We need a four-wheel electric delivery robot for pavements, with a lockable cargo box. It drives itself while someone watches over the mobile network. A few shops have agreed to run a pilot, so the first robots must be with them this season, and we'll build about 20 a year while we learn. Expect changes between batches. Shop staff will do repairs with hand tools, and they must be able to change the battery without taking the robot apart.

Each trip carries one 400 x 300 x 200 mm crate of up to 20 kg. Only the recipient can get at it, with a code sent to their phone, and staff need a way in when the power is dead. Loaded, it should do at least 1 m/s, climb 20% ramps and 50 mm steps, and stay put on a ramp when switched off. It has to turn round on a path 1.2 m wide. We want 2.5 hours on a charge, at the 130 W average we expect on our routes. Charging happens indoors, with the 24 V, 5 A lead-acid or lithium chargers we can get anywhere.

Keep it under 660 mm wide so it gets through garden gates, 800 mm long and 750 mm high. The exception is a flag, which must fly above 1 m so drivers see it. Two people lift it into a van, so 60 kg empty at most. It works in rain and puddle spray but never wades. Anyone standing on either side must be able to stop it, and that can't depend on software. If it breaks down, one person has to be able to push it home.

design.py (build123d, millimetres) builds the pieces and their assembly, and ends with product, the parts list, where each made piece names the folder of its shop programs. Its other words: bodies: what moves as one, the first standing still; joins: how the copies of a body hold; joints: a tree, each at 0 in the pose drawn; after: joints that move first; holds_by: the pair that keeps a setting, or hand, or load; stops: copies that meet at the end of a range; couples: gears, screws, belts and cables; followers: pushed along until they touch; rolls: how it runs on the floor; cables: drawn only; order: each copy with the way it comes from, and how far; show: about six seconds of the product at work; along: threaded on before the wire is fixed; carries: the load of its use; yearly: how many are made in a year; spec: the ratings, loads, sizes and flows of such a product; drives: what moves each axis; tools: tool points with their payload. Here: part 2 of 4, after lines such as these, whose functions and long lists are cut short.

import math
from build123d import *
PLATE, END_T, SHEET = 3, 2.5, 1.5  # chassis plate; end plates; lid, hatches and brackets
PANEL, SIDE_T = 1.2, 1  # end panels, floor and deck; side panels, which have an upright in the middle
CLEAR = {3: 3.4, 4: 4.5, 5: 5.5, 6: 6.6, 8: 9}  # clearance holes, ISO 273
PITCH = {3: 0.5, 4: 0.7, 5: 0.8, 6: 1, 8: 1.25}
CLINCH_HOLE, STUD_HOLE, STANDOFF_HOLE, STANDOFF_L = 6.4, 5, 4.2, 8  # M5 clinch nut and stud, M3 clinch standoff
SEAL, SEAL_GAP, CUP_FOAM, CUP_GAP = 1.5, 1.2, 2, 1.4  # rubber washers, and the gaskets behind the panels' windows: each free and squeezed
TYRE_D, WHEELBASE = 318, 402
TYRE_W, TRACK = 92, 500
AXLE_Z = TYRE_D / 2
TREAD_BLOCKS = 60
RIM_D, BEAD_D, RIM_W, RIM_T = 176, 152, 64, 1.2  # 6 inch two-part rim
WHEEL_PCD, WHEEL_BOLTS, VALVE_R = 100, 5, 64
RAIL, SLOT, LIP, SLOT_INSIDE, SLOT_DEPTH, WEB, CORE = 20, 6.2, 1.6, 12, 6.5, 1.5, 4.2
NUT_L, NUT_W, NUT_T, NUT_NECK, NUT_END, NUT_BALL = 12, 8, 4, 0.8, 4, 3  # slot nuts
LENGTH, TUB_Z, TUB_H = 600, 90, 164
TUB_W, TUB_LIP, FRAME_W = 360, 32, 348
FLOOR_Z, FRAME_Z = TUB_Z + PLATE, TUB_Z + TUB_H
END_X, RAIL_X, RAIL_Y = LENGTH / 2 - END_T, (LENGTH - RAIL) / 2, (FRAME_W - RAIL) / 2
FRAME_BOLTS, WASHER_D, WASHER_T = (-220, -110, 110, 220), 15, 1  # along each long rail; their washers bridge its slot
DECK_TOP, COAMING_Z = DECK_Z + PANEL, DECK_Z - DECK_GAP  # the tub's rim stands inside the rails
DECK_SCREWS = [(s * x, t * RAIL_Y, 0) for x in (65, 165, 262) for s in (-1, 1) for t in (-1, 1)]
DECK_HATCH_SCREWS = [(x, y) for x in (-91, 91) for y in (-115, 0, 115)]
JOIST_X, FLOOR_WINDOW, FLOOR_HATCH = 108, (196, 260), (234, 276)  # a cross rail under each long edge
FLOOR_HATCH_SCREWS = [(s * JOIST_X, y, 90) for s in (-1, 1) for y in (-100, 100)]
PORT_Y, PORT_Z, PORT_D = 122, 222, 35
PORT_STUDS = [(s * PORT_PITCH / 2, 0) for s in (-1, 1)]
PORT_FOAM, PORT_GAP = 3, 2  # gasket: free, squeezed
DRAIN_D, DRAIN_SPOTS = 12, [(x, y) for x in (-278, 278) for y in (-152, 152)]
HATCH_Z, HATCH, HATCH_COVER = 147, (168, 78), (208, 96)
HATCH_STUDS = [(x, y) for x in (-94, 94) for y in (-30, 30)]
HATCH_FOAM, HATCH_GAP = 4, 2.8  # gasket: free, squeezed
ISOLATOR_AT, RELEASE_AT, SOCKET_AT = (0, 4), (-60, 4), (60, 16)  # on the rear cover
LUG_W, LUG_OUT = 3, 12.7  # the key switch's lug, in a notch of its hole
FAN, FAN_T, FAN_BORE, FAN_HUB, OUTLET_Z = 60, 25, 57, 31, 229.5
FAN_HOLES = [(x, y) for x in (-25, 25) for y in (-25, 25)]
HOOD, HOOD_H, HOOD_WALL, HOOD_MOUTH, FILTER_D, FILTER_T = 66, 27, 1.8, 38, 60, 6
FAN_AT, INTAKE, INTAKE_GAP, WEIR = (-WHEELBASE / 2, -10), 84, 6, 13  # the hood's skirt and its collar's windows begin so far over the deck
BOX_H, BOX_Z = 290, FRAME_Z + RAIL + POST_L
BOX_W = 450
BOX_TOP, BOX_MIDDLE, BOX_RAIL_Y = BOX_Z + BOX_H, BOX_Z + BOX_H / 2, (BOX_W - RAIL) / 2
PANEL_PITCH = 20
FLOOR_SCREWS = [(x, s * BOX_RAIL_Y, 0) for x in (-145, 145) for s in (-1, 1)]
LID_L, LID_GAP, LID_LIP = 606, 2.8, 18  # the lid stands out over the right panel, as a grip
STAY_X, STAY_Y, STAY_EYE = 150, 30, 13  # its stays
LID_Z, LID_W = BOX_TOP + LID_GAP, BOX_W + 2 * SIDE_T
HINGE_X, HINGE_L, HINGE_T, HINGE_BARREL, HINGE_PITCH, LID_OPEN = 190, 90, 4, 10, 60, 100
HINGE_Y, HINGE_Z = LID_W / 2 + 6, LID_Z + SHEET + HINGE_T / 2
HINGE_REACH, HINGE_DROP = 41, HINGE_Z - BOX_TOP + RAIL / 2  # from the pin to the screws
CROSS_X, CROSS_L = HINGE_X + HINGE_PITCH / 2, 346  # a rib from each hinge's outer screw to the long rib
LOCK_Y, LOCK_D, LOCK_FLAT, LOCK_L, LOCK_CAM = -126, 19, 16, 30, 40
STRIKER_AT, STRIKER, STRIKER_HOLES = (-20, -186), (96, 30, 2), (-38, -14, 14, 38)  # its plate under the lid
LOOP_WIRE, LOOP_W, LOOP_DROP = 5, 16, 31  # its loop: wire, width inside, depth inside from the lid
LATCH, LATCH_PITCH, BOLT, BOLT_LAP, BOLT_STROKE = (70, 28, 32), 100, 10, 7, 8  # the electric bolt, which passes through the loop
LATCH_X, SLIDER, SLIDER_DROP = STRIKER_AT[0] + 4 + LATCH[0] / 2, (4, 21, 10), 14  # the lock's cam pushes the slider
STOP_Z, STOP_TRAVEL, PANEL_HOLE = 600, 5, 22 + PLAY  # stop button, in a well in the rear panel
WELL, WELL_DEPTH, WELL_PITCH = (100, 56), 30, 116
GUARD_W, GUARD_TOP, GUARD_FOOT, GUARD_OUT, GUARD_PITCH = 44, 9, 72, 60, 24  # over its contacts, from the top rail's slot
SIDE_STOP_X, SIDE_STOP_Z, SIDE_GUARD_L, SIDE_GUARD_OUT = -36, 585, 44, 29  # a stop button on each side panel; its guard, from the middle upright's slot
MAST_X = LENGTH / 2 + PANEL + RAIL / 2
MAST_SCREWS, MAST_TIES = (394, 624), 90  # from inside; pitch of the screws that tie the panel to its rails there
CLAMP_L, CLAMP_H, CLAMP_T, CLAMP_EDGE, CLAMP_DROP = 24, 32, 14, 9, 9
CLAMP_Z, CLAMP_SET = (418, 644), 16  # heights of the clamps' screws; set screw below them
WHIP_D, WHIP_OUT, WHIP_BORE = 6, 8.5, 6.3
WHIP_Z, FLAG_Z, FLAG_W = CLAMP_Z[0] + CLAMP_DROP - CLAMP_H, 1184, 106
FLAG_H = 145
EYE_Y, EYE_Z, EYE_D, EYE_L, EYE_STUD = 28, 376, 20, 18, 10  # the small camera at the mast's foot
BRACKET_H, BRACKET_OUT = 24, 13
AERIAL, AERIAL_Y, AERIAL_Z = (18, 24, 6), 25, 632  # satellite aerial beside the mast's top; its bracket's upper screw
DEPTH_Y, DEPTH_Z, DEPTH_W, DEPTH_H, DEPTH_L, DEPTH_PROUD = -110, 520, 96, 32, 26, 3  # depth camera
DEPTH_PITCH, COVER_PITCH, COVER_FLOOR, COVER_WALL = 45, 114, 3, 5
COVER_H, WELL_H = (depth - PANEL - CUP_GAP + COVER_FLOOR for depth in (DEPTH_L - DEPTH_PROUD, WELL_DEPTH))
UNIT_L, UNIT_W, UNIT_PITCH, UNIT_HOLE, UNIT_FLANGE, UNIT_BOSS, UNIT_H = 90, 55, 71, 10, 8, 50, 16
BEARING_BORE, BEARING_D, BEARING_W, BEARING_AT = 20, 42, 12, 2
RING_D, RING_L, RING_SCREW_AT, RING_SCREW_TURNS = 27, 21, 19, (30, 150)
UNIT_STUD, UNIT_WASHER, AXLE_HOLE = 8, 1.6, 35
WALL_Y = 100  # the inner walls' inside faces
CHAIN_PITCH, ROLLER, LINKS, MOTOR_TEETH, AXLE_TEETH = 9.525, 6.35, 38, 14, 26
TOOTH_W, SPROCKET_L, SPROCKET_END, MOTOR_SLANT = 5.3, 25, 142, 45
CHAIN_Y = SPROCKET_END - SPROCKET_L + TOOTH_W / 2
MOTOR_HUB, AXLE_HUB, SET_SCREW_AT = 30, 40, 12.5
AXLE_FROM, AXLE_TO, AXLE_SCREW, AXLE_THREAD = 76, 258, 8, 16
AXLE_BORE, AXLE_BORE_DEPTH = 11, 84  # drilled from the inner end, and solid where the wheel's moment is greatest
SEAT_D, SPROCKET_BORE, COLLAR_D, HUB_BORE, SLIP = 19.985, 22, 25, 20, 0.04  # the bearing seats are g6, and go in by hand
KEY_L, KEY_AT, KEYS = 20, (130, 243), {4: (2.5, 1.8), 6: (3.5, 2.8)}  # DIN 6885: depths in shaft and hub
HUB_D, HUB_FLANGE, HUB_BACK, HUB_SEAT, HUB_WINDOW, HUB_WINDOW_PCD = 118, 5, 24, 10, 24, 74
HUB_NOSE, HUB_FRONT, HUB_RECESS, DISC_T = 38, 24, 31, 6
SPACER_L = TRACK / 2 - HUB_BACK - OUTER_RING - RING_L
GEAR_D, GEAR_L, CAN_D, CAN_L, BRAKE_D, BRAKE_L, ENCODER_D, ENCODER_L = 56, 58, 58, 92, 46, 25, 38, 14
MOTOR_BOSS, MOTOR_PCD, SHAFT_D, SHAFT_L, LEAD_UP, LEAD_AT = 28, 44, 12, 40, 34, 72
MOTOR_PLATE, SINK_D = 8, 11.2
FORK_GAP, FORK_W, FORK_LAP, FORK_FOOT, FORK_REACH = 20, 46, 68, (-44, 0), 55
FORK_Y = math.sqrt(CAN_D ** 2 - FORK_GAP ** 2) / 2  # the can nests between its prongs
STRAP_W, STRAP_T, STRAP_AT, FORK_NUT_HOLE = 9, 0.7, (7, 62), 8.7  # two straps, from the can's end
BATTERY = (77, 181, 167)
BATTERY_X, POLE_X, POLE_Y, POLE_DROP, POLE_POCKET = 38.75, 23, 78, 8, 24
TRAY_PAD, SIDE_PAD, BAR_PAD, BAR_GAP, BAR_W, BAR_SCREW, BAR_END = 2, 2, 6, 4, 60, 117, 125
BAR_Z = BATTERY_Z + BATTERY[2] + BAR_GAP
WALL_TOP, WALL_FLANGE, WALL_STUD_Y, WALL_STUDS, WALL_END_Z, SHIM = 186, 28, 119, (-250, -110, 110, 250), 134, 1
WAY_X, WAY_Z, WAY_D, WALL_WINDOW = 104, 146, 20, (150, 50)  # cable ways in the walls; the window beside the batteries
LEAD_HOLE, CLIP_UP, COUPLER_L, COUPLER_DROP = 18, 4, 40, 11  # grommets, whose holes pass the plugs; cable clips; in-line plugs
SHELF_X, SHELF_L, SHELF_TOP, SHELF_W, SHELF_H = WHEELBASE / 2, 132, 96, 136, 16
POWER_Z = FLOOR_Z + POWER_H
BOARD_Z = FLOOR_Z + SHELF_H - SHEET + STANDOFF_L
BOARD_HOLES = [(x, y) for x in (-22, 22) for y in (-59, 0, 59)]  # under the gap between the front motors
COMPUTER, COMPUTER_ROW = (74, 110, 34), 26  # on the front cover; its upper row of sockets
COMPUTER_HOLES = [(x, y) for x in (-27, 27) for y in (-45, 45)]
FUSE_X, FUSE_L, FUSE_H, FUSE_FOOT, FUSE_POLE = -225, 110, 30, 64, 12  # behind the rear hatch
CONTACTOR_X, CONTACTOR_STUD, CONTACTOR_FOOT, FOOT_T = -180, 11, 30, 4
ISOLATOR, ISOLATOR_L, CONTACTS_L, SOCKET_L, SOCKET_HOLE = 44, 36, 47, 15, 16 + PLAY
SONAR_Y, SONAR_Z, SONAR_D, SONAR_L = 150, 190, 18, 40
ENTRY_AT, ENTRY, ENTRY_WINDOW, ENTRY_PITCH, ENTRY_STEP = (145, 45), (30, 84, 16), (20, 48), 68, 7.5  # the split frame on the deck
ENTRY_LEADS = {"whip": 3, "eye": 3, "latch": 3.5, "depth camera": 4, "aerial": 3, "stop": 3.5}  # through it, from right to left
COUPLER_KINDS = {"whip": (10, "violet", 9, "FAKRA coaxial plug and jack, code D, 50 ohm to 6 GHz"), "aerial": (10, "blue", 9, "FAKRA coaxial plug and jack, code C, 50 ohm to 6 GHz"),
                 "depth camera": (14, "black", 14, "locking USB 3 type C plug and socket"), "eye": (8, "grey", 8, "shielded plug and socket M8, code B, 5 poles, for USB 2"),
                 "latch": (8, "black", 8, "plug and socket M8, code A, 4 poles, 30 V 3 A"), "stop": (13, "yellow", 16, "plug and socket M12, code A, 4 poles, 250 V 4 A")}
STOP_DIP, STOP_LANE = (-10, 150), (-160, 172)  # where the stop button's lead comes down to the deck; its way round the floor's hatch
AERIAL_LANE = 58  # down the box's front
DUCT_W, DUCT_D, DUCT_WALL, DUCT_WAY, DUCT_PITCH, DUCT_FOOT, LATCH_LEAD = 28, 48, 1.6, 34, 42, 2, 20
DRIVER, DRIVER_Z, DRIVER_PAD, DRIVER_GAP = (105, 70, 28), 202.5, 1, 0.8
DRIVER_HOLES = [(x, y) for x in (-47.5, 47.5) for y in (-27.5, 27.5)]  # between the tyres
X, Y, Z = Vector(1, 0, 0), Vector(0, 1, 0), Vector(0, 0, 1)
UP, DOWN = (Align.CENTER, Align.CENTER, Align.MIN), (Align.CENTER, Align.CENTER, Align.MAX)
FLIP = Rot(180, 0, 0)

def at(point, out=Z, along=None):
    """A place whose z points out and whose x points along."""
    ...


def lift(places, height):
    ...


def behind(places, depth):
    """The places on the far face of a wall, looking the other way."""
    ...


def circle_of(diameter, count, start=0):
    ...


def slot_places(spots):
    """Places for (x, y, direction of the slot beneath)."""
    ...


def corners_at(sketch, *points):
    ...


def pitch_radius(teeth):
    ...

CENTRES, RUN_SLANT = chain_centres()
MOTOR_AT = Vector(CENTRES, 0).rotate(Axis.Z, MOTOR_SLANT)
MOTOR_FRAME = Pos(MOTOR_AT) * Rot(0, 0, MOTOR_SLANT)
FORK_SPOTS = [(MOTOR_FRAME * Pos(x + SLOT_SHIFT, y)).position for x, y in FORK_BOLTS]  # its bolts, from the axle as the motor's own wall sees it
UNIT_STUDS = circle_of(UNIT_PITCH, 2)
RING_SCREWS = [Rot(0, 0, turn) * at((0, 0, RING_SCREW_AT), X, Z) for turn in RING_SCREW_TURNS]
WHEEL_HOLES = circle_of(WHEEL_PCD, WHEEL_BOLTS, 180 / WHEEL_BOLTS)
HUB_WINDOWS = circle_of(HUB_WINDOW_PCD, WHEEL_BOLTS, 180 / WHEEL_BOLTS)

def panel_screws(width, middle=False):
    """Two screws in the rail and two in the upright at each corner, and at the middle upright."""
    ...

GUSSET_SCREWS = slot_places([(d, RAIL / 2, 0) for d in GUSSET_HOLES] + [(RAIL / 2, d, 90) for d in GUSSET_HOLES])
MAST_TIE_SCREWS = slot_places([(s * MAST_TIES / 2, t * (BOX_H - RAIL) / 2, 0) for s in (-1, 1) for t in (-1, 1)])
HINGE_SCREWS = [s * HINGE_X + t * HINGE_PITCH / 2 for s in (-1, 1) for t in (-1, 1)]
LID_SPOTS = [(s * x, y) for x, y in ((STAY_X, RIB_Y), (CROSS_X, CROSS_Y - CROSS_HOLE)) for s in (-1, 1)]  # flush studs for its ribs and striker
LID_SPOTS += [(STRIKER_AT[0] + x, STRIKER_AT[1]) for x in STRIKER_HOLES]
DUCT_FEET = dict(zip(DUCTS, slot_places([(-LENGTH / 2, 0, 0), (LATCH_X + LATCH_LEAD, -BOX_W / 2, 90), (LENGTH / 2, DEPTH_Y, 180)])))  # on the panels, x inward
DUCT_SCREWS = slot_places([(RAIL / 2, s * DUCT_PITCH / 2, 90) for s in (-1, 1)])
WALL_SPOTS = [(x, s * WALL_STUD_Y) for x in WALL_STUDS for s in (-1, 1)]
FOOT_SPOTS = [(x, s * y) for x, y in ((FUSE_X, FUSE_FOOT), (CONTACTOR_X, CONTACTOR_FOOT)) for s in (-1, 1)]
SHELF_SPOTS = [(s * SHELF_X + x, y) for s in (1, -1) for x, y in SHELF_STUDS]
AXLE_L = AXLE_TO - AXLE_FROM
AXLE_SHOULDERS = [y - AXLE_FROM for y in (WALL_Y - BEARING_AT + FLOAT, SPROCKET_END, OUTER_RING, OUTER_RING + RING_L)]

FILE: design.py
def axle_profile():
    inner, sprocket, outer, hub = AXLE_SHOULDERS
    middle, end = SPROCKET_BORE - SLIP, HUB_BORE - SLIP
    return [(SEAT_D - 2, 0), (SEAT_D, 1), (SEAT_D, inner), (middle - 0.6, inner), (middle, inner + 0.3), (middle, sprocket),
            (COLLAR_D - 0.6, sprocket), (COLLAR_D, sprocket + 0.3), (COLLAR_D, outer - 0.3), (COLLAR_D - 0.6, outer),
            (SEAT_D, outer), (SEAT_D, hub - 0.5), (end, hub), (end, AXLE_L - 1), (end - 2, AXLE_L)]


def hub_profiles():
    """Outside and bore, both from the back."""
    nose, back = HUB_NOSE - 0.1, -RIM_T - HUB_FLANGE
    outside = [(nose - 2, -HUB_BACK), (nose, 1 - HUB_BACK), (nose, back - 2), (nose + 4, back), (HUB_D - 1, back), (HUB_D, back + 0.5), (HUB_D, -RIM_T - 0.5),
               (HUB_D - 1, -RIM_T), (nose, -RIM_T), (nose, HUB_FRONT - 1), (nose - 2, HUB_FRONT)]
    bore = [(HUB_BORE + 1, -HUB_BACK), (HUB_BORE, 0.5 - HUB_BACK), (HUB_BORE, HUB_SEAT), (HUB_RECESS, HUB_SEAT), (HUB_RECESS, HUB_FRONT - 0.5), (HUB_RECESS + 1, HUB_FRONT)]
    return outside, bore


def spacer_profiles():
    bore = BEARING_BORE + 0.1
    return ([(COLLAR_D - 1, 0), (COLLAR_D, 0.5), (COLLAR_D, SPACER_L - 0.5), (COLLAR_D - 1, SPACER_L)],
            [(bore, 0), (bore, SPACER_L - 0.3), (bore + 0.6, SPACER_L)])


def half_section(outside, bore=None):
    """The sketch that is revolved about z."""
    bore = bore or [(0, outside[0][1]), (0, outside[-1][1])]
    with BuildSketch(Plane.XZ) as section:
        Polygon(*[(d / 2, z) for d, z in outside + bore[::-1]], align=None)
    return section.sketch


def make_axle():
    with BuildPart() as axle:
        revolve(half_section(axle_profile()), Axis.Z)
        for d, y in zip((SPROCKET_BORE, HUB_BORE), KEY_AT):
            with BuildSketch(Plane.YZ.offset(d / 2 - KEYS[6][0])):
                with Locations((0, y - AXLE_FROM)):
                    SlotOverall(KEY_L, 6, rotation=90)
            extrude(amount=6, mode=Mode.SUBTRACT)
        with Locations((0, 0, AXLE_L)):
            Hole(AXLE_SCREW / 2, AXLE_THREAD)  # tapped M8
            Hole((AXLE_SCREW - PITCH[AXLE_SCREW]) / 2, AXLE_THREAD + 5)
        with Locations(FLIP):
            Hole(AXLE_BORE / 2, AXLE_BORE_DEPTH)
    return axle.part


def make_spacer():
    # Clamps the outer bearing's inner ring, so that no side load hangs on its set screws
    with BuildPart() as spacer:
        revolve(half_section(*spacer_profiles()), Axis.Z)
    return spacer.part


def make_hub():
    # The nose centres the rim
    with BuildPart() as hub:
        revolve(half_section(*hub_profiles()), Axis.Z)
        Box(HUB_BORE / 2 + KEYS[6][1], 6, 2 * HUB_BACK, align=(Align.MIN, Align.CENTER, Align.CENTER), mode=Mode.SUBTRACT)
        with Locations(*circle_of(WHEEL_PCD, WHEEL_BOLTS)):
            Hole(CLEAR[8] / 2, 2 * HUB_FLANGE)
        with Locations(*HUB_WINDOWS):
            Hole(HUB_WINDOW / 2, 2 * HUB_FLANGE)
    return hub.part


def make_end_disc():
    # Presses hub, spacer and inner ring against the axle's collar
    return make_ring(HUB_RECESS - 1, CLEAR[AXLE_SCREW], DISC_T)


# ---------------------------------------------------------------- bought: wheel
def tyre_section(inset=0):
    """The outline of the tyre, or of what lies so far inside it."""
    crown, wide, bead, seat = TYRE_D / 2 - 1.3 * inset, TYRE_W / 2 - inset, RIM_W / 2 - 0.05 - inset, BEAD_D / 2 + 0.05
    with BuildSketch() as section:
        with BuildLine():
            Polyline((seat, 0), (seat, bead - 3), (seat + 3, bead), (RIM_D / 2 - 2, bead), (RIM_D / 2 + 2, bead + 2))
            ThreePointArc((RIM_D / 2 + 2, bead + 2), (118, wide), (crown - 17, wide - 6))
            ThreePointArc((crown - 17, wide - 6), (crown - 4.6, wide / 2), (crown, 0))
            mirror(about=Plane.XZ)
        make_face()
    return section.sketch


def make_tyre():
    crown, wide = TYRE_D / 2, TYRE_W / 2
    with BuildPart(mode=Mode.PRIVATE) as cuts:  # one pitch of the tread
        with BuildSketch(Plane.XZ):
            Polygon((124, wide + 1), (138, wide - 6.5), (crown - 9, wide - 19), (crown, wide - 19), (crown, wide + 1), align=None)
            mirror(about=Plane.XZ)
        extrude(amount=2.6, both=True)
        with BuildSketch(Plane.XZ.rotated((0, 0, 180 / TREAD_BLOCKS))):
            Polygon((crown - 6.5, 20), (crown - 3, 0), (crown - 6.5, -20), (crown + 1, -20), (crown + 1, 20), align=None)
        extrude(amount=1.6, both=True)
    with BuildPart() as tyre:
        with BuildSketch(Plane.XZ):
            add(tyre_section())
            add(tyre_section(6), mode=Mode.SUBTRACT)
            for w, deep in ((7, 4.5), (20, 8)):  # grooves round the tread
                with Locations((crown, w), (crown, -w)):
                    Rectangle(2 * deep, 3, mode=Mode.SUBTRACT)
            with Locations((108, wide - 1.6), (108, 1.6 - wide)):
                Rectangle(2, 2)  # rib on each sidewall
        revolve(axis=Axis.Z)
        with PolarLocations(0, TREAD_BLOCKS):
            add(cuts.part, mode=Mode.SUBTRACT)
    return tyre.part


VALVE_FOOT = (BEAD_D / 2 + 1, 0, 15)


def make_inner_tube():
    with BuildPart() as tube:
        revolve(Plane.XZ * tyre_section(6.05), Axis.Z)
        with Locations(at(VALVE_FOOT, -X)):
            Cylinder(4, VALVE_FOOT[0] - VALVE_R, align=UP)
        with Locations(at((VALVE_R + 2, 0, VALVE_FOOT[2] - 4), (-0.3, 0, 1))):
            Cylinder(4.5, 24, align=UP)  # bent valve with its cap
        with BuildSketch(Plane.XZ):
            add(tyre_section(7.2))
            Rectangle(BEAD_D + 3, TYRE_W, mode=Mode.SUBTRACT)
        revolve(axis=Axis.Z, mode=Mode.SUBTRACT)
    return tube.part


def make_inner_rim():
    bead, lip, wide, t = BEAD_D / 2, RIM_D / 2, RIM_W / 2, RIM_T
    with BuildPart() as rim:
        with BuildSketch(Plane.XZ) as section:
            Polygon((HUB_NOSE / 2 + 0.1, 0), (bead, 0), (bead, wide), (lip, wide), (lip, wide + 6), (lip - t, wide + 6), (lip - t, wide + t),
                    (bead - t, wide + t), (bead - t, t), (HUB_NOSE / 2 + 0.1, t), align=None)
            for point, radius in (((bead, 0), 8), ((bead - t, t), 8 - t), ((bead, wide), 3), ((bead - t, wide + t), 3 + t), ((lip, wide), 4), ((lip - t, wide + t), 4 - t)):
                fillet(corners_at(section, point), radius)
        revolve(axis=Axis.Z)
        with Locations(*WHEEL_HOLES):
            Hole(CLEAR[8] / 2, 2 * t)
    return rim.part


def make_outer_rim():
    with BuildPart() as rim:
        add(make_inner_rim())
        with Locations(at(VALVE_FOOT, X)):
            Hole(4.5, 6)
    return rim.part


# ---------------------------------------------------------------- bought: drive
def make_sprocket(teeth, hub, bore, key):
    pitch, seat, flank = pitch_radius(teeth), 0.505 * ROLLER, 0.12 * ROLLER * (teeth + 2)
    tips, spread = pitch + 0.3 * ROLLER, 70 - 45 / teeth
    way = Vector(-1, 0).rotate(Axis.Z, -spread)
    root = Vector(pitch, 0) + way * seat  # where a roller's seat meets the flank
    centre = root + way * flank
    flanks = [centre + (root - centre).rotate(Axis.Z, math.degrees(run / flank)) for run in (2, 4)]
    with BuildSketch() as gap:
        with BuildLine():
            ThreePointArc((root.X, -root.Y), (pitch - seat, 0), root)
            for s in (-1, 1):
                ThreePointArc(*[(p.X, s * p.Y) for p in (root, *flanks)])
            Line((flanks[1].X, -flanks[1].Y), flanks[1])
        make_face()
    with BuildPart() as sprocket:
        with BuildSketch():
            Circle(tips)
            with PolarLocations(0, teeth):
                add(gap.sketch, mode=Mode.SUBTRACT)
        extrude(amount=TOOTH_W / 2, both=True)
        Cylinder(hub / 2, SPROCKET_L - TOOTH_W / 2, align=UP)
        Hole(bore / 2)
        Box(bore / 2 + KEYS[key][1], key, 2 * SPROCKET_L, align=(Align.MIN, Align.CENTER, Align.CENTER), mode=Mode.SUBTRACT)
        with Locations(at((0, 0, SET_SCREW_AT), Y)):
            Cylinder(2.5, hub, align=UP, mode=Mode.SUBTRACT)
    return sprocket.part


def chain_pins():
    """Each pin's place, from the far side of the axle's sprocket round the loop."""
    big, small = pitch_radius(AXLE_TEETH), pitch_radius(MOTOR_TEETH)
    wrap, run = AXLE_TEETH * (0.25 + RUN_SLANT / math.tau), CENTRES * math.cos(RUN_SLANT) / CHAIN_PITCH
    half = []
    for k in range(LINKS // 2 + 1):
        if k < wrap:
            half.append(Vector(-big, 0).rotate(Axis.Z, -k * 360 / AXLE_TEETH))
        elif k < wrap + run:
            half.append(Vector((k - wrap) * CHAIN_PITCH, big).rotate(Axis.Z, -math.degrees(RUN_SLANT)))
        else:
            half.append(Vector(CENTRES, 0) + Vector(small, 0).rotate(Axis.Z, (LINKS / 2 - k) * 360 / MOTOR_TEETH))
    return half + [Vector(p.X, -p.Y) for p in half[-2:0:-1]]


def make_chain():
    pins = chain_pins()
    links = [Location((p + q) / 2, (0, 0, math.degrees(math.atan2(q.Y - p.Y, q.X - p.X)))) for p, q in zip(pins, pins[1:] + pins[:1])]
    with BuildPart() as chain:
        for d, half in ((ROLLER, 2.86), (3.28, 6.75)):  # rollers, pins
            with BuildSketch():
                with Locations(*pins):
                    Circle(d / 2)
            extrude(amount=half, both=True)
        for some, inside, thick in ((links[::2], 2.86, 1.4), (links[1::2], 4.32, 1.05)):  # inner plates, outer plates
            with BuildSketch(Plane.XY.offset(inside), Plane.XY.offset(-inside - thick)):
                with Locations(*some):
                    SlotCenterToCenter(CHAIN_PITCH, 8.26)
            extrude(amount=thick)
    return chain.part


def make_gearbox():
    with BuildPart() as gearbox:
        Cylinder(GEAR_D / 2, GEAR_L, align=DOWN)
        Cylinder(MOTOR_BOSS / 2, 4, align=UP)
        chamfer(gearbox.edges().filter_by(GeomType.CIRCLE).group_by(Axis.Z)[-1], 0.5)
        Hole(SHAFT_D / 2 + 0.03, 30)
        with Locations(*circle_of(MOTOR_PCD, 4, 45)):
            Hole(2.5, 10)
    return gearbox.part


def make_motor():
    with BuildPart() as motor:
        with Locations((0, 0, -GEAR_L)):
            Cylinder(CAN_D / 2, CAN_L, align=DOWN)
        chamfer(motor.edges().filter_by(GeomType.CIRCLE), 1)
        with Locations((0, LEAD_UP - 3, -LEAD_AT)):
            Box(14, 16, 16)  # socket for the power lead
    return motor.part


def make_brake():
    with BuildPart() as brake:
        with Locations((0, 0, -GEAR_L - CAN_L)):
            Cylinder(BRAKE_D / 2, BRAKE_L, align=DOWN)
        with BuildSketch(Plane.XY.offset(-GEAR_L - CAN_L - 4)):  # the gap at the friction disc
            Circle(BRAKE_D / 2)
            Circle(BRAKE_D / 2 - 4, mode=Mode.SUBTRACT)
        extrude(amount=-3, mode=Mode.SUBTRACT)
    return brake.part


ENCODER_PLUG = (0, -ENCODER_D / 2 - 4, -GEAR_L - CAN_L - BRAKE_L - ENCODER_L / 2)


def make_encoder():
    with BuildPart() as encoder:
        with Locations((0, 0, ENCODER_PLUG[2])):
            Cylinder(ENCODER_D / 2, ENCODER_L)
        fillet(encoder.edges().group_by(Axis.Z)[0], 2)
        with Locations(Vector(ENCODER_PLUG) + Y * 4):
            Box(16, 8, 8)  # socket for encoder and brake
    return encoder.part


def make_motor_shaft():
    with BuildPart() as shaft:
        with Locations((0, 0, SHAFT_L)):
            Cylinder(SHAFT_D / 2 - 0.005, SHAFT_L + 30, align=DOWN)
        chamfer(shaft.edges().group_by(Axis.Z)[-1], 0.5)
        with BuildSketch(Plane.YZ.offset(SHAFT_D / 2 - KEYS[4][0])):
            with Locations((0, KEY_AT[0] - WALL_Y - PLATE)):
                SlotOverall(KEY_L, 4, rotation=90)
        extrude(amount=4, mode=Mode.SUBTRACT)
    return shaft.part


def make_tail_strap():
    # Round the can and the fork's prongs; the worm's thread is left off
    corner, can = Vector(FORK_W / 2, FORK_Y + PLATE), CAN_D / 2
    tangent = (corner.normalized() * can).rotate(Axis.Z, -math.degrees(math.acos(can / corner.length)))
    with BuildSketch() as held:
        with BuildLine():
            Polyline(tangent, corner, (-corner.X, corner.Y), (-tangent.X, tangent.Y))
            ThreePointArc((-tangent.X, tangent.Y), (0, -can), tangent)
        make_face()
    with BuildPart() as strap:
        with BuildSketch():
            offset(held.sketch, STRAP_T)
            add(held.sketch, mode=Mode.SUBTRACT)
        extrude(amount=STRAP_W / 2, both=True)
        with Locations((-4, corner.Y + STRAP_W / 2)):
            Box(16, STRAP_W, STRAP_W + 2)  # worm housing
        with Locations(at((4, corner.Y + 5, 0), X, Z)):
            add(hexagon(7, 6))
    return strap.part


def make_key(size):
    with BuildPart() as key:
        with BuildSketch():
            SlotOverall(KEY_L, size)
        extrude(amount=size)
    return key.part


def make_ring(outside, bore, height):
    with BuildPart() as ring:
        Cylinder(outside / 2, height, align=UP)
        Hole(bore / 2)
    return ring.part


def make_bearing_housing():
    with BuildPart() as housing:
        with BuildSketch():
            Circle(UNIT_W / 2)
            with Locations(*UNIT_STUDS):
                Circle((UNIT_L - UNIT_PITCH) / 2)
            slope = math.acos((UNIT_W - UNIT_L + UNIT_PITCH) / UNIT_PITCH)
            way = Vector(math.cos(slope), math.sin(slope))
            flank = [way * UNIT_W / 2, X * UNIT_PITCH / 2 + way * (UNIT_L - UNIT_PITCH) / 2]
            Polygon(*[(s * p.X, t * p.Y) for s, t in ((1, -1), (1, 1), (-1, 1), (-1, -1)) for p in flank[::-s * t]], align=None)
        extrude(amount=UNIT_FLANGE)
        Cylinder(UNIT_BOSS / 2, UNIT_H, align=UP)
        chamfer(housing.edges().group_by(Axis.Z)[-1], 1)
        Hole(BEARING_D / 2 - 1.5)
        with Locations((0, 0, UNIT_H / 2)):
            Sphere(BEARING_D / 2 + 0.02, mode=Mode.SUBTRACT)  # the bearing swivels 2 degrees in this seat
        with Locations(*UNIT_STUDS):
            Hole(UNIT_HOLE / 2)
    return housing.part


def make_outer_ring():
    # With its balls and seals
    with BuildPart() as ring:
        with Locations((0, 0, UNIT_H / 2)):
            Sphere(BEARING_D / 2)
            Cylinder(BEARING_D, BEARING_W, mode=Mode.INTERSECT)
        Hole(RING_D / 2 + 0.05)
    return ring.part


def make_inner_ring():
    with BuildPart() as ring:
        with Locations((0, 0, BEARING_AT)):
            Cylinder(RING_D / 2, RING_L, align=UP)
        Hole(BEARING_BORE / 2)
        chamfer(ring.edges().filter_by(GeomType.CIRCLE), 0.4)
        with Locations(*RING_SCREWS):
            Cylinder(2.5, RING_D, align=UP, mode=Mode.SUBTRACT)
    return ring.part


# ---------------------------------------------------------------- bought: electrics
def make_battery():
    # The usual block: a flat top, with the terminals in two corner pockets on one long side
    with BuildPart() as battery:
        Box(*BATTERY, align=UP)
        fillet(battery.edges().filter_by(Axis.Z), 3)
        with Locations(*[(-BATTERY[0] / 2, s * BATTERY[1] / 2, BATTERY[2]) for s in (-1, 1)]):
            Box(2 * POLE_POCKET, 2 * POLE_POCKET, 2 * POLE_DROP, align=DOWN, mode=Mode.SUBTRACT)
        with Locations(*[(-POLE_X, s * POLE_Y, BATTERY[2] - POLE_DROP) for s in (-1, 1)]):
            Box(3, 16, 2 * POLE_DROP)  # terminals
    return battery.part


def make_driver():
    with BuildPart() as driver:
        Box(*DRIVER[:2], 8, align=UP)
        fillet(driver.edges().filter_by(Axis.Z), 3)
        Box(DRIVER[0] - 24, DRIVER[1] - 6, DRIVER[2], align=UP)
        Box(DRIVER[0], 44, DRIVER[2] - 4, align=UP)  # terminals at both ends
        with Locations((0, 0, DRIVER[2])):
            with GridLocations(9, 0, 8, 1):
                Box(5, DRIVER[1], 16, mode=Mode.SUBTRACT)  # fins
        with Locations(*DRIVER_HOLES):
            Hole(1.5, 6)
    return driver.part


def make_computer():
    with BuildPart() as computer:
        Box(*COMPUTER, align=UP)
        fillet(computer.edges().filter_by(Axis.Z), 4)
        with Locations((0, 0, COMPUTER[2])):
            with GridLocations(8, 0, 4, 1):
                Box(4, COMPUTER[1], 12, mode=Mode.SUBTRACT)  # fins between the rows of sockets
        with Locations(*COMPUTER_HOLES):
            Hole(2, 8)
    return computer.part


def feet(reach):
    with BuildSketch() as foot:
        SlotCenterToCenter(2 * reach, 16, rotation=90)
        with GridLocations(0, 2 * reach, 1, 2):
            Circle(CLEAR[5] / 2, mode=Mode.SUBTRACT)
    return foot.sketch


def make_fuse_holder():
    with BuildPart() as holder:
        Box(3 * FUSE_POLE, FUSE_L, FUSE_H, align=UP)
        fillet(holder.edges().filter_by(Axis.Y).group_by(Axis.Z)[-1], 2)
        extrude(feet(FUSE_FOOT), FOOT_T)
    return holder.part


def make_contactor():
    with BuildPart() as contactor:
        extrude(feet(CONTACTOR_FOOT), FOOT_T)
        Cylinder(21, 46, align=UP)
        with GridLocations(2 * CONTACTOR_STUD, 0, 2, 1):
            Cylinder(4, 60, align=UP)
    return contactor.part


def make_isolator_body():
    with BuildPart() as body:
        with Locations((0, 0, -PLATE)):
            Box(ISOLATOR, ISOLATOR, ISOLATOR_L, align=DOWN)
            fillet(body.edges().filter_by(Axis.Z), 5)
            Cylinder(11, 16, align=UP)
        with Locations((0, 0, 13)):
            Hole(6.05, 25)
    return body.part


def make_isolator_knob():
    with BuildPart() as knob:
        with Locations((0, 0, -12)):
            Cylinder(6, 26, align=UP)
        with BuildSketch(Plane.XY.offset(13.2)):
            Circle(11)
            SlotOverall(44, 9)
        extrude(amount=14)
    return knob.part


def make_charging_socket():
    with BuildPart() as socket:
        revolve(half_section([(16, -SOCKET_L), (16, -5.5), (21, -5.5), (21, -PLATE), (16, -PLATE), (16, 9)]), Axis.Z)
        with Locations(*lift(circle_of(7.6, 3), 9)):
            Hole(1.2, 9)  # the live contacts lie deep in these
    return socket.part


def make_sonar():
    with BuildPart() as sonar:
        Cylinder(12, 4, align=UP)
        chamfer(sonar.edges().group_by(Axis.Z)[-1], 1.5)
        Cylinder(SONAR_D / 2, SONAR_L, align=DOWN)
        with Locations((0, 0, 4)):
            Hole(7, 0.6)
    return sonar.part


def make_depth_camera():
    with BuildPart() as camera:
        with BuildSketch():
            RectangleRounded(DEPTH_W, DEPTH_H, 6)
        extrude(amount=DEPTH_L)
        with Locations(*[(x, 0, DEPTH_L) for x in (-32, -8, 10, 32)]):
            Hole(6, 1)  # lenses and projector
        with GridLocations(DEPTH_PITCH, 0, 2, 1):
            Hole(1.5, 6)
    return camera.part


def make_mast_camera():
    with BuildPart() as camera:
        Cylinder(EYE_D / 2, EYE_L, align=UP)
        fillet(camera.edges().group_by(Axis.Z)[-1], 3)
        Cylinder(EYE_STUD / 2, 8, align=DOWN)
        with Locations((0, 0, EYE_L)):
            Hole(5, 1)  # lens
    return camera.part


def make_aerial():
    with BuildPart() as aerial:
        Box(*AERIAL, align=UP)
        fillet(aerial.edges().filter_by(Axis.Z), 3)
    return aerial.part


def make_fan_frame():
    with BuildPart() as frame:
        with BuildSketch():
            RectangleRounded(FAN, FAN, 4)
            Circle(FAN_BORE / 2, mode=Mode.SUBTRACT)
            with Locations(*FAN_HOLES):
                Circle(2.15, mode=Mode.SUBTRACT)
        extrude(amount=FAN_T)
        with BuildSketch(Plane.XY.offset(FAN_T)):  # the struts, where the air leaves
            Circle(FAN_HUB / 2)
            Rectangle(FAN_BORE + 1, 3)
            Rectangle(3, FAN_BORE + 1)
        extrude(amount=-3)
        with Locations((0, 0, FAN_T)):
            Cylinder(4, FAN_T - 6, align=DOWN)
    return frame.part


def make_fan_rotor():
    # Flat blades
    with BuildPart() as rotor:
        with Locations((0, 0, 2)):
            Cylinder(FAN_HUB / 2, FAN_T - 5.2, align=UP)
        with Locations(*[place * Pos(0, 0, FAN_T / 2 - 1) * Rot(50, 0, 0) for place in circle_of(FAN_HUB + 8, 7)]):
            Box(15, 20, 1.2)
        with Locations((0, 0, FAN_T)):
            Hole(4.03, FAN_T - 5.9)
    return rotor.part


def make_switch_body():
    """For a 22.3 hole, IEC 60947-5-1."""
    with BuildPart() as body:
        Cylinder(14.75, 11, align=UP)
        fillet(body.edges().group_by(Axis.Z)[-1], 1.2)
        Cylinder(11, 13, align=DOWN)
        with Locations((0, 0, 11)):
            Hole(9.15, STOP_TRAVEL + 1)
    return body.part


def make_release_body():
    with BuildPart() as body:
        add(make_switch_body())
        Box(LUG_W, LUG_OUT, 1.6, align=(Align.CENTER, Align.MIN, Align.MAX))
    return body.part


def make_release_lock():
    # Without its key, which comes out only with the brakes on
    with BuildPart() as lock:
        with Locations((0, 0, 12)):
            Cylinder(9.1, STOP_TRAVEL + 1.9, align=DOWN)
            Box(2.3, 8, 10, mode=Mode.SUBTRACT)  # keyway
    return lock.part


def make_stop_head():
    with BuildPart() as head:
        with Locations((0, 0, 20)):
            Cylinder(20, 19, align=UP)
        fillet(head.edges().group_by(Axis.Z)[-1], 9.5)
        with Locations((0, 0, 10)):
            Cylinder(9, 12, align=UP)
    return head.part


def make_contacts():
    with BuildPart() as contacts:
        with Locations((0, 0, -13)):
            Box(29.5, 29.5, 6, align=DOWN)
            with GridLocations(10, 0, 2, 1):
                Box(9.5, 38, CONTACTS_L - 13, align=DOWN)
    return contacts.part


def make_grommet():
    lip = 1.8
    with BuildPart() as grommet:
        with Locations((0, 0, lip / 2), (0, 0, -PANEL - lip / 2)):
            Cylinder(LEAD_HOLE / 2 + 2, lip)
        fillet(grommet.edges(), 0.4 * lip)
        Cylinder(LEAD_HOLE / 2, PANEL, align=DOWN)
        Hole(4)
        Box(LEAD_HOLE, 0.3, LEAD_HOLE, align=(Align.MIN, Align.CENTER, Align.CENTER), mode=Mode.SUBTRACT)  # slit, to go round the leads
    return grommet.part


def make_drain_valve():
    # Its bill lets water out, and shuts against spray
    rim, neck, tip = DRAIN_D + 4, -PLATE - 2, -PLATE - 14
    outside = [(DRAIN_D, tip), (DRAIN_D, neck), (rim, neck), (rim, -PLATE), (DRAIN_D, -PLATE), (DRAIN_D, 0), (rim, 0), (rim - 1, 0.8)]
    with BuildPart() as valve:
        revolve(half_section(outside, [(0.4, tip), (8, neck), (8, 0.8)]), Axis.Z)
        with BuildSketch(Plane.XZ):
            Polygon((1, tip), (rim / 2, tip), (rim / 2, neck - 1), align=None)
            mirror(about=Plane.YZ)
        extrude(amount=DRAIN_D, both=True, mode=Mode.SUBTRACT)
        Box(0.1, 7, -tip, align=DOWN, mode=Mode.SUBTRACT)
    return valve.part


def entry_y(name):
    """A lead's place along the split frame."""
    return (list(ENTRY_LEADS).index(name) - (len(ENTRY_LEADS) - 1) / 2) * ENTRY_STEP


def make_cable_entry():
    # Both halves, the slit insert and the gasket as one
    with BuildPart() as entry:
        Box(*ENTRY, align=UP)
        fillet(entry.edges().filter_by(Axis.Z), 5)
        with GridLocations(0, ENTRY_PITCH, 1, 2):
            Hole(CLEAR[5] / 2)
        for name, d in ENTRY_LEADS.items():
            with Locations((0, entry_y(name))):
                Hole(d / 2)
    return entry.part


def make_cable_clip():
    with BuildPart() as clip:
        Box(16, 16, 1.2, align=UP)
        with BuildSketch(Plane.YZ):
            with Locations((0, CLIP_UP)):
                Circle(3.6)
                Circle(2.2, mode=Mode.SUBTRACT)
                Rectangle(5, 2, align=(Align.MIN, Align.CENTER), mode=Mode.SUBTRACT)  # the cable is pushed in here
        extrude(amount=4, both=True)
    return clip.part


def make_coupler(name):
    # Plug, socket and their holder as one
    d = COUPLER_KINDS[name][0]
    with BuildPart() as coupler:
        Box(24, 16, 1.2, align=UP)
        Box(12, 3, COUPLER_DROP, align=UP)
        with Locations(at((0, 0, COUPLER_DROP), X)):
            Cylinder(d / 2, COUPLER_L)
            Cylinder(d / 2 + 1, 12)
    return coupler.part


def make_snap_bush():
    body, bore = WAY_D - 0.1, WAY_D - 3
    outside = [(body - 1, -8), (WAY_D + 1, -PLATE - 0.6), (WAY_D + 1, -PLATE - 0.05), (body, -PLATE - 0.05), (body, 0), (WAY_D + 4, 0), (WAY_D + 3, 1.5)]
    with BuildPart() as bush:
        revolve(half_section(outside, [(bore, -8), (bore, 0.5), (bore + 2, 1.5)]), Axis.Z)
        with Locations((0, 0, -0.5)):
            with PolarLocations(bore / 2, 6):
                Box(8, 1.5, 8, align=DOWN, mode=Mode.SUBTRACT)  # slits between the fingers
    return bush.part


# ---------------------------------------------------------------- bought: lid fittings and flag
def make_fixed_leaf():
    """About its pin, which runs along x; the leaf lies on the left panel."""
    back, barrel = LID_W / 2 - HINGE_Y, HINGE_BARREL / 2
    with BuildPart() as leaf:
        with BuildSketch(Plane.YZ):
            Polygon((back, -HINGE_DROP - 10), (back + HINGE_T, -HINGE_DROP - 10), (back + HINGE_T, -barrel - 0.5), (back, -barrel - 0.5), align=None)
        extrude(amount=HINGE_L / 2, both=True)
        with BuildSketch(Plane.YZ.offset(-0.1)):
            Circle(barrel)
            Polygon((back, -barrel - 1), (back + HINGE_T, -barrel - 3), (2, -4), (-3, -2), align=None)
        extrude(amount=0.1 - HINGE_L / 2)
        with Locations(at((-1, 0, 0), X)):
            Cylinder(2.5, HINGE_L / 2, align=UP)  # the pin and its head
        with Locations(at((HINGE_L / 2, 0, 0), X)):
            Cylinder(3.5, 2, align=DOWN)
        with Locations(*[at((s * HINGE_PITCH / 2, back + HINGE_T, -HINGE_DROP), Y) for s in (-1, 1)]):
            CounterSinkHole(CLEAR[5] / 2, SINK_D / 2, HINGE_T, counter_sink_angle=90)
    return leaf.part


def make_moving_leaf():
    barrel, face = HINGE_BARREL / 2, LID_W / 2 - HINGE_Y + HINGE_T
    lug = [Vector(p).rotate(Axis.Z, LID_OPEN) for p in ((face, -10), (2, -10), (4, -2), (face, -2))]  # meets the fixed leaf when open
    with BuildPart() as leaf:
        with Locations((0, -barrel - 0.4, 0)):
            Box(HINGE_L, HINGE_REACH + 4, HINGE_T, align=(Align.CENTER, Align.MAX, Align.CENTER))
        with BuildSketch(Plane.YZ.offset(0.1)):
            Circle(barrel)
            Rectangle(barrel + 1, HINGE_T, align=(Align.MAX, Align.CENTER))
            Polygon(*lug, align=None)
        extrude(amount=HINGE_L / 2 - 0.1)
        with Locations(at((HINGE_L / 2, 0, 0), X)):
            CounterBoreHole(2.52, 3.6, 2.1)
        with Locations(*[(s * HINGE_PITCH / 2, -HINGE_REACH, HINGE_T / 2) for s in (-1, 1)]):
            CounterSinkHole(CLEAR[5] / 2, SINK_D / 2, counter_sink_angle=90)
    return leaf.part


def make_lock_barrel():
    with BuildPart() as barrel:
        Cylinder(LOCK_D / 2, LOCK_L, align=DOWN)
        Box(LOCK_D, LOCK_FLAT, 2 * LOCK_L, mode=Mode.INTERSECT)
        Cylinder(11.5, 2.5, align=UP)
        chamfer(barrel.edges().group_by(Axis.Z)[-1], 1)
        Hole(6.55)
    return barrel.part

def make_lock_plug():
    # When there is no power the key turns its cam against the latch's slider; it carries no pull on the lid
    with BuildPart() as plug:
        with BuildSketch(Plane.XY.offset(-LOCK_L - 0.1)) as cam:
            Rectangle(LOCK_CAM, 16, align=(Align.MAX, Align.CENTER))
            fillet(cam.vertices().group_by(Axis.X)[0], 3)
            Circle(8)
        extrude(amount=-2)
        with Locations((0, 0, 2.5)):
            Cylinder(6.5, LOCK_L + 3, align=DOWN)
            Box(2.3, 7.8, 20, mode=Mode.SUBTRACT)  # keyway
    return plug.part


def make_striker():
    # From the lid's underside
    side, depth = (LOOP_W + LOOP_WIRE) / 2, LOOP_DROP + LOOP_WIRE / 2
    with BuildPart() as striker:
        with BuildLine(Plane.YZ):
            FilletPolyline((side, 0), (side, -depth), (-side, -depth), (-side, 0), radius=LOOP_WIRE)
        with BuildSketch():
            with Locations((0, side)):
                Circle(LOOP_WIRE / 2)
        sweep()
        with BuildSketch():
            RectangleRounded(*STRIKER[:2], 4)
            with Locations(*[(x, 0) for x in STRIKER_HOLES]):
                Circle(CLEAR[5] / 2, mode=Mode.SUBTRACT)
        extrude(amount=-STRIKER[2])
    return striker.part


# The bolt's tip, in the middle of its underside, from the latch's origin on the right top rail's slot
BOLT_TIP = Vector(STRIKER_AT[0] + LOOP_WIRE / 2 - BOLT_LAP - LATCH_X, STRIKER_AT[1] + BOX_W / 2 - RAIL, LID_GAP + RAIL / 2 - LOOP_DROP + 0.05)
SLIDER_ROOT = Vector(SLIDER[0] / 2 - LATCH_X, LATCH[1], -SLIDER_DROP)  # where the slider leaves the case


def make_latch_body():
    with BuildPart() as body:
        Box(*LATCH, align=(Align.CENTER, Align.MIN, Align.MAX))
        fillet(body.edges().filter_by(Axis.Y), 2)
        with BuildSketch(Plane.XZ):
            RectangleRounded(LATCH_PITCH + 16, RAIL, 3)
            with GridLocations(LATCH_PITCH, 0, 2, 1):
                Circle(CLEAR[5] / 2, mode=Mode.SUBTRACT)
        extrude(amount=-PLATE)
        with Locations(BOLT_TIP + Z * BOLT / 2):
            Box(3 * BOLT + BOLT_STROKE + 0.1, BOLT + 0.1, BOLT + 0.1, align=(Align.MIN, Align.CENTER, Align.CENTER), mode=Mode.SUBTRACT)
        with Locations(SLIDER_ROOT + X * BOLT_STROKE / 2):
            Box(SLIDER[0] + BOLT_STROKE + 0.1, 6.1, SLIDER[2] + 0.1, mode=Mode.SUBTRACT)
    return body.part


def make_latch_slider():
    # The latch's release by hand: inside the case it takes the bolt along
    with BuildPart() as slider:
        with Locations(SLIDER_ROOT - Y * 3):
            Box(SLIDER[0], SLIDER[1] + 3, SLIDER[2], align=(Align.CENTER, Align.MIN, Align.CENTER))
        fillet(slider.edges().filter_by(Axis.Z).group_by(Axis.Y)[-1], 1.5)
    return slider.part


def make_latch_bolt():
    # The striker pushes it back by its bevel as the lid shuts, and it springs out through the loop
    with BuildPart() as bolt:
        with BuildSketch(Plane(BOLT_TIP, X, -Y)):
            Polygon((0, 0), (3 * BOLT, 0), (3 * BOLT, BOLT), (BOLT_STROKE, BOLT), (0, 1), align=None)
        extrude(amount=BOLT / 2, both=True)
    return bolt.part


def make_stay_eye():
    with BuildPart() as eye:
        with Locations(at((STAY_EYE, 0, 2), X)):
            Cylinder(2, 7, align=DOWN)  # crimped on the wire
        with BuildSketch():
            Circle(5)
            Rectangle(8, 3, align=(Align.MIN, Align.CENTER))
            Circle(2.65, mode=Mode.SUBTRACT)
        extrude(amount=SHEET)
    return eye.part


def make_whip():
    with BuildPart() as whip:
        Cylinder(WHIP_D / 2, FLAG_Z + FLAG_H - WHIP_Z, align=UP)
    return whip.part


def make_flag():
    wave = [(-3.4, 0), (-0.3 * FLAG_W, 7), (-0.65 * FLAG_W, -6), (-FLAG_W - 2, 9)]
    with BuildPart() as flag:
        with BuildSketch():
            with BuildLine():
                Spline(*[(x, y + 0.4) for x, y in wave])
                Spline(*[(x, y - 0.4) for x, y in wave])
                for x, y in (wave[0], wave[-1]):
                    Line((x, y - 0.4), (x, y + 0.4))
            make_face()
        extrude(amount=2 * FLAG_H, both=True)
        with BuildSketch(Plane.XZ):
            Polygon((0, 0), (0, FLAG_H), (12 - FLAG_W, FLAG_H - 6), (-FLAG_W, FLAG_H / 2), (16 - FLAG_W, -10), align=None)
        extrude(amount=20, both=True, mode=Mode.INTERSECT)
        Cylinder(WHIP_D / 2 + 1.5, FLAG_H, align=UP)  # the sleeve
        Hole(WHIP_D / 2 + 0.02)
    return flag.part


# ---------------------------------------------------------------- bought: fasteners
HEX_KEY = {"button": {3: 2, 4: 2.5, 5: 3}, "cap": {8: 6}, "sunk": {5: 3}, "set": {4: 2, 5: 2.5}}


def make_screw(head, d, length, pinned=False):
    """ISO 7380 button, ISO 4762 cap, ISO 10642 sunk or ISO 4026 set screw."""
    r, tip = d / 2, 0.12 * d
    wide = 0.95 * d
    crown = {"button": [(r, 0), (wide, 0), (wide, 0.08 * d), (0.9 * wide, 0.22 * d), (0.68 * wide, 0.42 * d), (0.4 * d, 0.55 * d)],
             "cap": [(r, 0), (0.75 * d + 0.5, 0), (0.75 * d + 0.5, 0.9 * d), (0.71 * d, d)],
             "sunk": [(r, r - SINK_D / 2), (SINK_D / 2, 0)], "set": [(r, 0)]}[head]
    top = crown[-1][1]
    with BuildPart() as screw:
        with BuildSketch(Plane.XZ):
            Polygon((0, -length), (r - tip, -length), (r, tip - length), *crown, (0, top), align=None)
        revolve(axis=Axis.Z)
        with BuildSketch(Plane.XY.offset(top)):
            RegularPolygon(HEX_KEY[head][d] / 2, 6, major_radius=False)
            if pinned:  # keeps a plain hex key out
                Circle(0.1 * d, mode=Mode.SUBTRACT)
        extrude(amount=-0.42 * d, mode=Mode.SUBTRACT)
    return screw.part


def hexagon(flats, height):
    with BuildPart() as prism:
        Cylinder(0.58 * flats, height, align=UP)
        chamfer(prism.edges().group_by(Axis.Z)[-1], min(0.07 * flats, height / 3))
        with BuildSketch():
            RegularPolygon(flats / 2, 6, major_radius=False)
        extrude(amount=height, mode=Mode.INTERSECT)
    return prism.part


def make_bolt(d, length, flats, height, flange=0):
    with BuildPart() as bolt:
        add(hexagon(flats, height))
        Cylinder(d / 2, length, align=DOWN)
        chamfer(bolt.edges().group_by(Axis.Z)[0], 0.6)
        if flange:
            Cylinder(flange / 2, 1.5, align=UP)
    return bolt.part


def make_nut(d, flats, height, collar=0):
    with BuildPart() as nut:
        add(hexagon(flats, height))
        if collar:
            with Locations((0, 0, height)):
                Cone(0.46 * flats, 0.4 * flats, collar, align=UP)
        Hole(d / 2)
    return nut.part


def make_clinch_nut(d, hole, outside, height):
    with BuildPart() as nut:
        Cylinder(outside / 2, height, align=UP)
        Cylinder(hole / 2, 0.9, align=DOWN)
        Hole(d / 2)
    return nut.part


def make_blind_nut():
    with BuildPart() as nut:
        revolve(half_section([(CLINCH_HOLE, -0.9), (CLINCH_HOLE, 0), (9.6, 0), (9.6, 2), (7.4, 2), (7.4, 10)]), Axis.Z)
        Hole(2.5, 8.5)
    return nut.part


def make_stud(d, length):
    with BuildPart() as stud:
        Cylinder(d / 2, length, align=UP)
        chamfer(stud.edges().group_by(Axis.Z)[-1], 0.6)
    return stud.part


def make_insert():
    with BuildPart() as insert:
        Cylinder(2.5, 6, align=DOWN)
        Hole(2)
    return insert.part


def make_slot_nut():
    """Its shoulders lie on z = 0; the sprung ball presses on the slot's floor, so that it stays where it is put."""
    with BuildPart() as nut:
        with Locations((NUT_L / 2 - NUT_END, 0)):
            Box(NUT_L, NUT_W, NUT_T, align=DOWN)
            chamfer(nut.edges().filter_by(Axis.X).group_by(Axis.Z)[0], 1.5)
            Box(NUT_L, SLOT - 0.4, NUT_NECK, align=UP)
        with Locations((NUT_L - NUT_END - NUT_BALL, 0, LIP - SLOT_DEPTH + NUT_BALL / 2)):
            Sphere(NUT_BALL / 2)
        Hole(2.5)
    return nut.part


# ---------------------------------------------------------------- places
SIDES = [Location(), Rot(0, 0, 180)]  # right and left; front and rear
SIDE = [side * at((0, 0, AXLE_Z), -Y, X) for side in SIDES]  # z points outward from the middle plane
ENDS = [side * at((END_X, 0, 0), X, Y) for side in SIDES]
CORNER_NAMES = ["front right", "rear right", "rear left", "front left"]
CORNERS = [side * Pos(s * WHEELBASE / 2, 0, 0) for side in SIDE for s in (1, -1)]
WHEEL_TURNS = [(20, 180), (1, -108)] * 2
AXLES = [c * Rot(0, 0, MOTOR_SLANT + 180 + teeth * 360 / AXLE_TEETH) for c, (teeth, _) in zip(CORNERS, WHEEL_TURNS)]
WHEELS = [a * Pos(0, 0, TRACK / 2) * Rot(0, 0, valve) for a, (_, valve) in zip(AXLES, WHEEL_TURNS)]
SHAFTS = [c * MOTOR_FRAME for c in CORNERS]
MOTORS = lift([c * Pos(MOTOR_AT) for c in CORNERS], WALL_Y + PLATE)
FORK_SEATS = [corner * Pos(spot - Z * WALL_Y) for corner in CORNERS for spot in FORK_SPOTS]
HOUSINGS = lift(CORNERS, TUB_W / 2) + [corner * Pos(0, 0, WALL_Y) * Rot(0, 180, 0) for corner in CORNERS]
DRIVERS = [side * at((0, PLATE - TUB_W / 2, DRIVER_Z), Y, X) for side in SIDES]  # on the tub's inside
SONARS = [end * Pos(s * SONAR_Y, SONAR_Z, END_T) for end in ENDS for s in (-1, 1)]
PORTS = [end * Pos(s * PORT_Y, PORT_Z, END_T) for end in ENDS for s in (-1, 1)]
HATCHES = [end * Pos(0, HATCH_Z, END_T) for end in ENDS]
COVER_FACES = lift(HATCHES, HATCH_GAP + PLATE)
ISOLATOR_PLACE, RELEASE, SOCKET_PLACE = (COVER_FACES[1] * Pos(spot) for spot in (ISOLATOR_AT, RELEASE_AT, SOCKET_AT))
GRILLES = [Pos(*FAN_AT, DECK_TOP), ENDS[0] * Pos(0, OUTLET_Z, END_T)]
HOODS = [face * Pos(0, 0, HOOD_H) * Rot(0, 180, 0) for face in GRILLES]
FAN_PLACE, COMPUTER_PLACE = behind(GRILLES, PANEL)[0], at((LENGTH / 2 + HATCH_GAP, 0, HATCH_Z), -X, Z)
SIDE_PANELS = [side * at((0, -BOX_W / 2, BOX_MIDDLE), -Y, X) for side in SIDES]
END_PANELS = [side * at((LENGTH / 2, 0, BOX_MIDDLE), X, Y) for side in SIDES]
GUSSETS = [side * at((s * LENGTH / 2, -FRAME_W / 2, FRAME_Z), -Y, Z if s > 0 else X) for side in SIDES for s in (-1, 1)]
HINGES = [Pos(s * HINGE_X, HINGE_Y, HINGE_Z) for s in (-1, 1)]
LOCK, LATCH_PLACE = Pos(0, LOCK_Y, LID_Z + SHEET), Pos(LATCH_X, RAIL - BOX_W / 2, BOX_TOP - RAIL / 2)
STOP = at((WELL_DEPTH - LENGTH / 2 - PANEL, 0, STOP_Z), -X, -Y)
STOP_WELL = STOP * Pos(0, 0, -COVER_FLOOR)
CLAMPS = [at((MAST_X, -RAIL / 2, z), -Y, X) for z in CLAMP_Z]
BRACKET = at((MAST_X, -RAIL / 2, EYE_Z), -Y, X)
EYE = at((MAST_X + BRACKET_OUT, EYE_Y, EYE_Z), X)
AERIAL_BRACKET = at((MAST_X, RAIL / 2, AERIAL_Z), Y, Z)
COVER = at((LENGTH / 2 - CUP_GAP - COVER_H, DEPTH_Y, DEPTH_Z), X, Y)
WHIP = Pos(MAST_X + WHIP_OUT, -(RAIL + CLAMP_T) / 2, 0)
RAIL_LEVELS = FRAME_Z + RAIL / 2, BOX_Z + RAIL / 2, BOX_TOP - RAIL / 2
GUARD = at((RAIL - LENGTH / 2, 0, RAIL_LEVELS[2]), X, -Z)
SIDE_STOPS = [at((SIDE_STOP_X, s * (BOX_W / 2 + SIDE_T), SIDE_STOP_Z), Y * s, X) for s in (-1, 1)]
SIDE_GUARDS = [at((0, s * (BOX_W / 2 - RAIL), SIDE_STOP_Z), Y * -s, -X) for s in (-1, 1)]
ENTRY_PLACE = Pos(*ENTRY_AT, DECK_TOP)
STAY_ANCHORS = [at((s * (LENGTH / 2 - RAIL), STAY_Y, RAIL_LEVELS[2]), X * -s, Y) for s in (-1, 1)]
LID_STUDS = [at((x, y, LID_Z + SHEET), -Z, Y) for x, y in LID_SPOTS]
CLIPS = {  # by the sheet they are stuck on, x along the cable
    "Tub-1": [side * at((x, PLATE - TUB_W / 2, DRIVER_Z), Y, X) for side in SIDES for x in (-170, 170)],
    "Deck-1": [Pos(STOP_DIP[0] + 35, STOP_DIP[1], DECK_TOP)],
    "Box floor-1": [at((STOP_LANE[0], STOP_LANE[1] / 2, BOX_Z + RAIL), -Z, Y), at((-45, STOP_LANE[1], BOX_Z + RAIL), -Z, X)],
    "Front panel-1": [at((LENGTH / 2 + PANEL, AERIAL_LANE, z), X, Z) for z in (450, 580)],
    "Right panel-1": [at((-190, -BOX_W / 2, SIDE_STOP_Z), Y, X)], "Left panel-1": [at((-190, BOX_W / 2, SIDE_STOP_Z), -Y, X)],
    "Rear panel-1": [at((-LENGTH / 2, s * 130, SIDE_STOP_Z), X, Y) for s in (-1, 1)],
}
COUPLERS = {  # by their leads, x toward the chassis' end of the lead
    "whip": at((230, -17, DECK_TOP), Z, -X), "eye": at((230, EYE_Y, DECK_TOP), Z, -X),
    "latch": at((135, -75, BOX_Z + RAIL), -Z, Y), "depth camera": at((210, DEPTH_Y, BOX_Z + RAIL), -Z, -X),
    "aerial": at((205, AERIAL_LANE, BOX_Z + RAIL), -Z, -X), "stop": at((-215, 0, BOX_Z + RAIL), -Z, X),
}
BOX_CROSS = [at((s * x, 0, RAIL_LEVELS[level]), Y, -X) for level, x in ((1, -JOIST_X), (1, RAIL_X), (2, RAIL_X)) for s in (1, -1)]


def key_place(shaft, d, size, y):
    return shaft * at((d / 2 - KEYS[size][0], 0, y), X, Z)


def set_screw_place(shaft, d):
    return shaft * at((0, d / 2 + 8, CHAIN_Y + SET_SCREW_AT), Y)


# Where screws meet a slot: places on the profile's face, x along the slot
ON_SLOT = {
    "Gusset screw": [g * hole for g in GUSSETS for hole in GUSSET_SCREWS],
    "Deck screw": lift(slot_places(DECK_SCREWS), FRAME_Z + RAIL),
    "Floor screw": lift(slot_places(FLOOR_SCREWS), BOX_Z + RAIL),
    "Floor hatch screw": lift(slot_places(FLOOR_HATCH_SCREWS), BOX_Z + RAIL),
    "Duct screw": lift([foot * screw for foot in DUCT_FEET.values() for screw in DUCT_SCREWS], BOX_Z + RAIL),
    "Side screw": [p * hole for p in SIDE_PANELS for hole in panel_screws(LENGTH, middle=True)],
    "Panel screw": [p * hole for p in END_PANELS for hole in panel_screws(BOX_W)] + [END_PANELS[0] * hole for hole in MAST_TIE_SCREWS],
    "Guard screw": [GUARD * place for place in slot_places([(0, s * GUARD_PITCH / 2, 90) for s in (-1, 1)])],
    "Side guard screw": [guard * place for guard in SIDE_GUARDS for place in slot_places([(0, s * GUARD_PITCH / 2, 90) for s in (-1, 1)])],
    "Stay screw": STAY_ANCHORS,
    "Latch screw": [LATCH_PLACE * at((s * LATCH_PITCH / 2, 0, 0), Y, X) for s in (-1, 1)],
    "Bracket screw": [AERIAL_BRACKET * Pos(x, 0, 0) for x in (0, -PANEL_PITCH)] + [BRACKET * Rot(0, 0, 90)],
    "Mast screw": [at((MAST_X - RAIL / 2, 0, z), -X, Z) for z in MAST_SCREWS],
    "Clamp screw": [clamp * Rot(0, 0, 90) for clamp in CLAMPS],
    "Hinge screw": [at((x, BOX_W / 2, RAIL_LEVELS[2]), Y, X) for x in HINGE_SCREWS],
}
UNDER_HEAD = {"Gusset screw": PLATE, "Clamp screw": CLAMP_T, "Hinge screw": SIDE_T + HINGE_T, "Deck screw": PANEL, "Side screw": SIDE_T, "Panel screw": PANEL, "Mast screw": PANEL,
              "Floor screw": PANEL, "Floor hatch screw": PANEL + SHEET, "Duct screw": PANEL + DUCT_FOOT, "Latch screw": PLATE, "Side guard screw": PLATE}
WALL_SEATS, FOOT_SEATS, SHELF_SEATS = ([Pos(x, y, z) for x, y in spots] for spots, z in ((WALL_SPOTS, TUB_Z), (FOOT_SPOTS, POWER_Z - SHEET), (SHELF_SPOTS, TUB_Z)))
END_SEATS = [end * Pos(s * WALL_STUD_Y, WALL_END_Z, END_T) * FLIP for end in ENDS for s in (-1, 1)]
BAR_SEATS = [Pos(0, s * BAR_SCREW, BAR_Z + PLATE) for s in (-1, 1)]
DECK_HATCH_SEATS = [Pos(x, y, DECK_TOP) for x, y in DECK_HATCH_SCREWS]
FRAME_SEATS = [Pos(x, s * RAIL_Y, FRAME_Z + RAIL) for x in FRAME_BOLTS for s in (-1, 1)]
LID_SEATS = [Pos(x, HINGE_Y - HINGE_REACH, HINGE_Z + HINGE_T / 2) for x in HINGE_SCREWS]
BOARD_SEATS = [Pos(SHELF_X + x, y, BOARD_Z) for x, y in BOARD_HOLES]
LID_UNDERSIDES = [seat * Pos(0, 0, -HINGE_T - SHEET * (2 if abs(x) == CROSS_X else 1)) * FLIP for seat, x in zip(LID_SEATS, HINGE_SCREWS)]
COVER_SEATS = [place * Pos(s * pitch / 2, 0, height) for place, pitch, height in ((COVER, COVER_PITCH, COVER_H), (STOP_WELL, WELL_PITCH, WELL_H)) for s in (-1, 1)]
HOOD_SEATS = [face * Pos(hole) * FLIP for face in GRILLES for hole in FAN_HOLES]
HATCH_SEATS = [hatch * Pos(stud) for hatch in HATCHES for stud in HATCH_STUDS]
PORT_SEATS = [port * Pos(stud) for port in PORTS for stud in PORT_STUDS]
UNIT_SEATS = [housing * stud for housing in HOUSINGS for stud in UNIT_STUDS]
ENTRY_SEATS = [ENTRY_PLACE * Pos(0, s * ENTRY_PITCH / 2, 0) for s in (-1, 1)]
WHEEL_SEATS = [wheel * hole * Pos(0, 0, RIM_T) for wheel in WHEELS for hole in WHEEL_HOLES]

PLACES = {
    "Tub": [Pos(0, 0, TUB_Z)], "Front plate": ENDS[:1], "Rear plate": ENDS[1:], "Bearing wall": lift(SIDE, WALL_Y),
    "Floor stud": WALL_SEATS, "Power stud": FOOT_SEATS, "End stud": END_SEATS, "Tray stud": SHELF_SEATS, "Wall shim": lift(END_SEATS, END_T),
    "Wall nut": lift(WALL_SEATS, 2 * PLATE), "End nut": lift(END_SEATS, END_T + SHIM + PLATE), "Tray nut": lift(SHELF_SEATS, PLATE + SHEET), "Power nut": lift(FOOT_SEATS, SHEET + FOOT_T),
    "Drain valve": [Pos(x, y, FLOOR_Z) for x, y in DRAIN_SPOTS],
    "Port stud": lift(PORT_SEATS, -END_T), "Port gasket": lift(PORTS, PORT_GAP - PORT_FOAM), "Port cover": lift(PORTS, PORT_GAP), "Port nut": lift(PORT_SEATS, PORT_GAP + PANEL),
    "Bar screw": BAR_SEATS, "Bar nut": behind(BAR_SEATS, 2 * PLATE),
    "Frame washer": FRAME_SEATS, "Frame screw": lift(FRAME_SEATS, WASHER_T), "Frame nut": behind(FRAME_SEATS, RAIL + PLATE),
    "Bearing housing": HOUSINGS, "Outer ring": HOUSINGS, "Inner ring": HOUSINGS, "Ring set screw": lift([h * hole for h in HOUSINGS for hole in RING_SCREWS], SEAT_D / 2 + 5),
    "Bearing stud": lift(UNIT_SEATS, -PLATE), "Bearing washer": lift(UNIT_SEATS, UNIT_FLANGE), "Bearing nut": lift(UNIT_SEATS, UNIT_FLANGE + UNIT_WASHER),
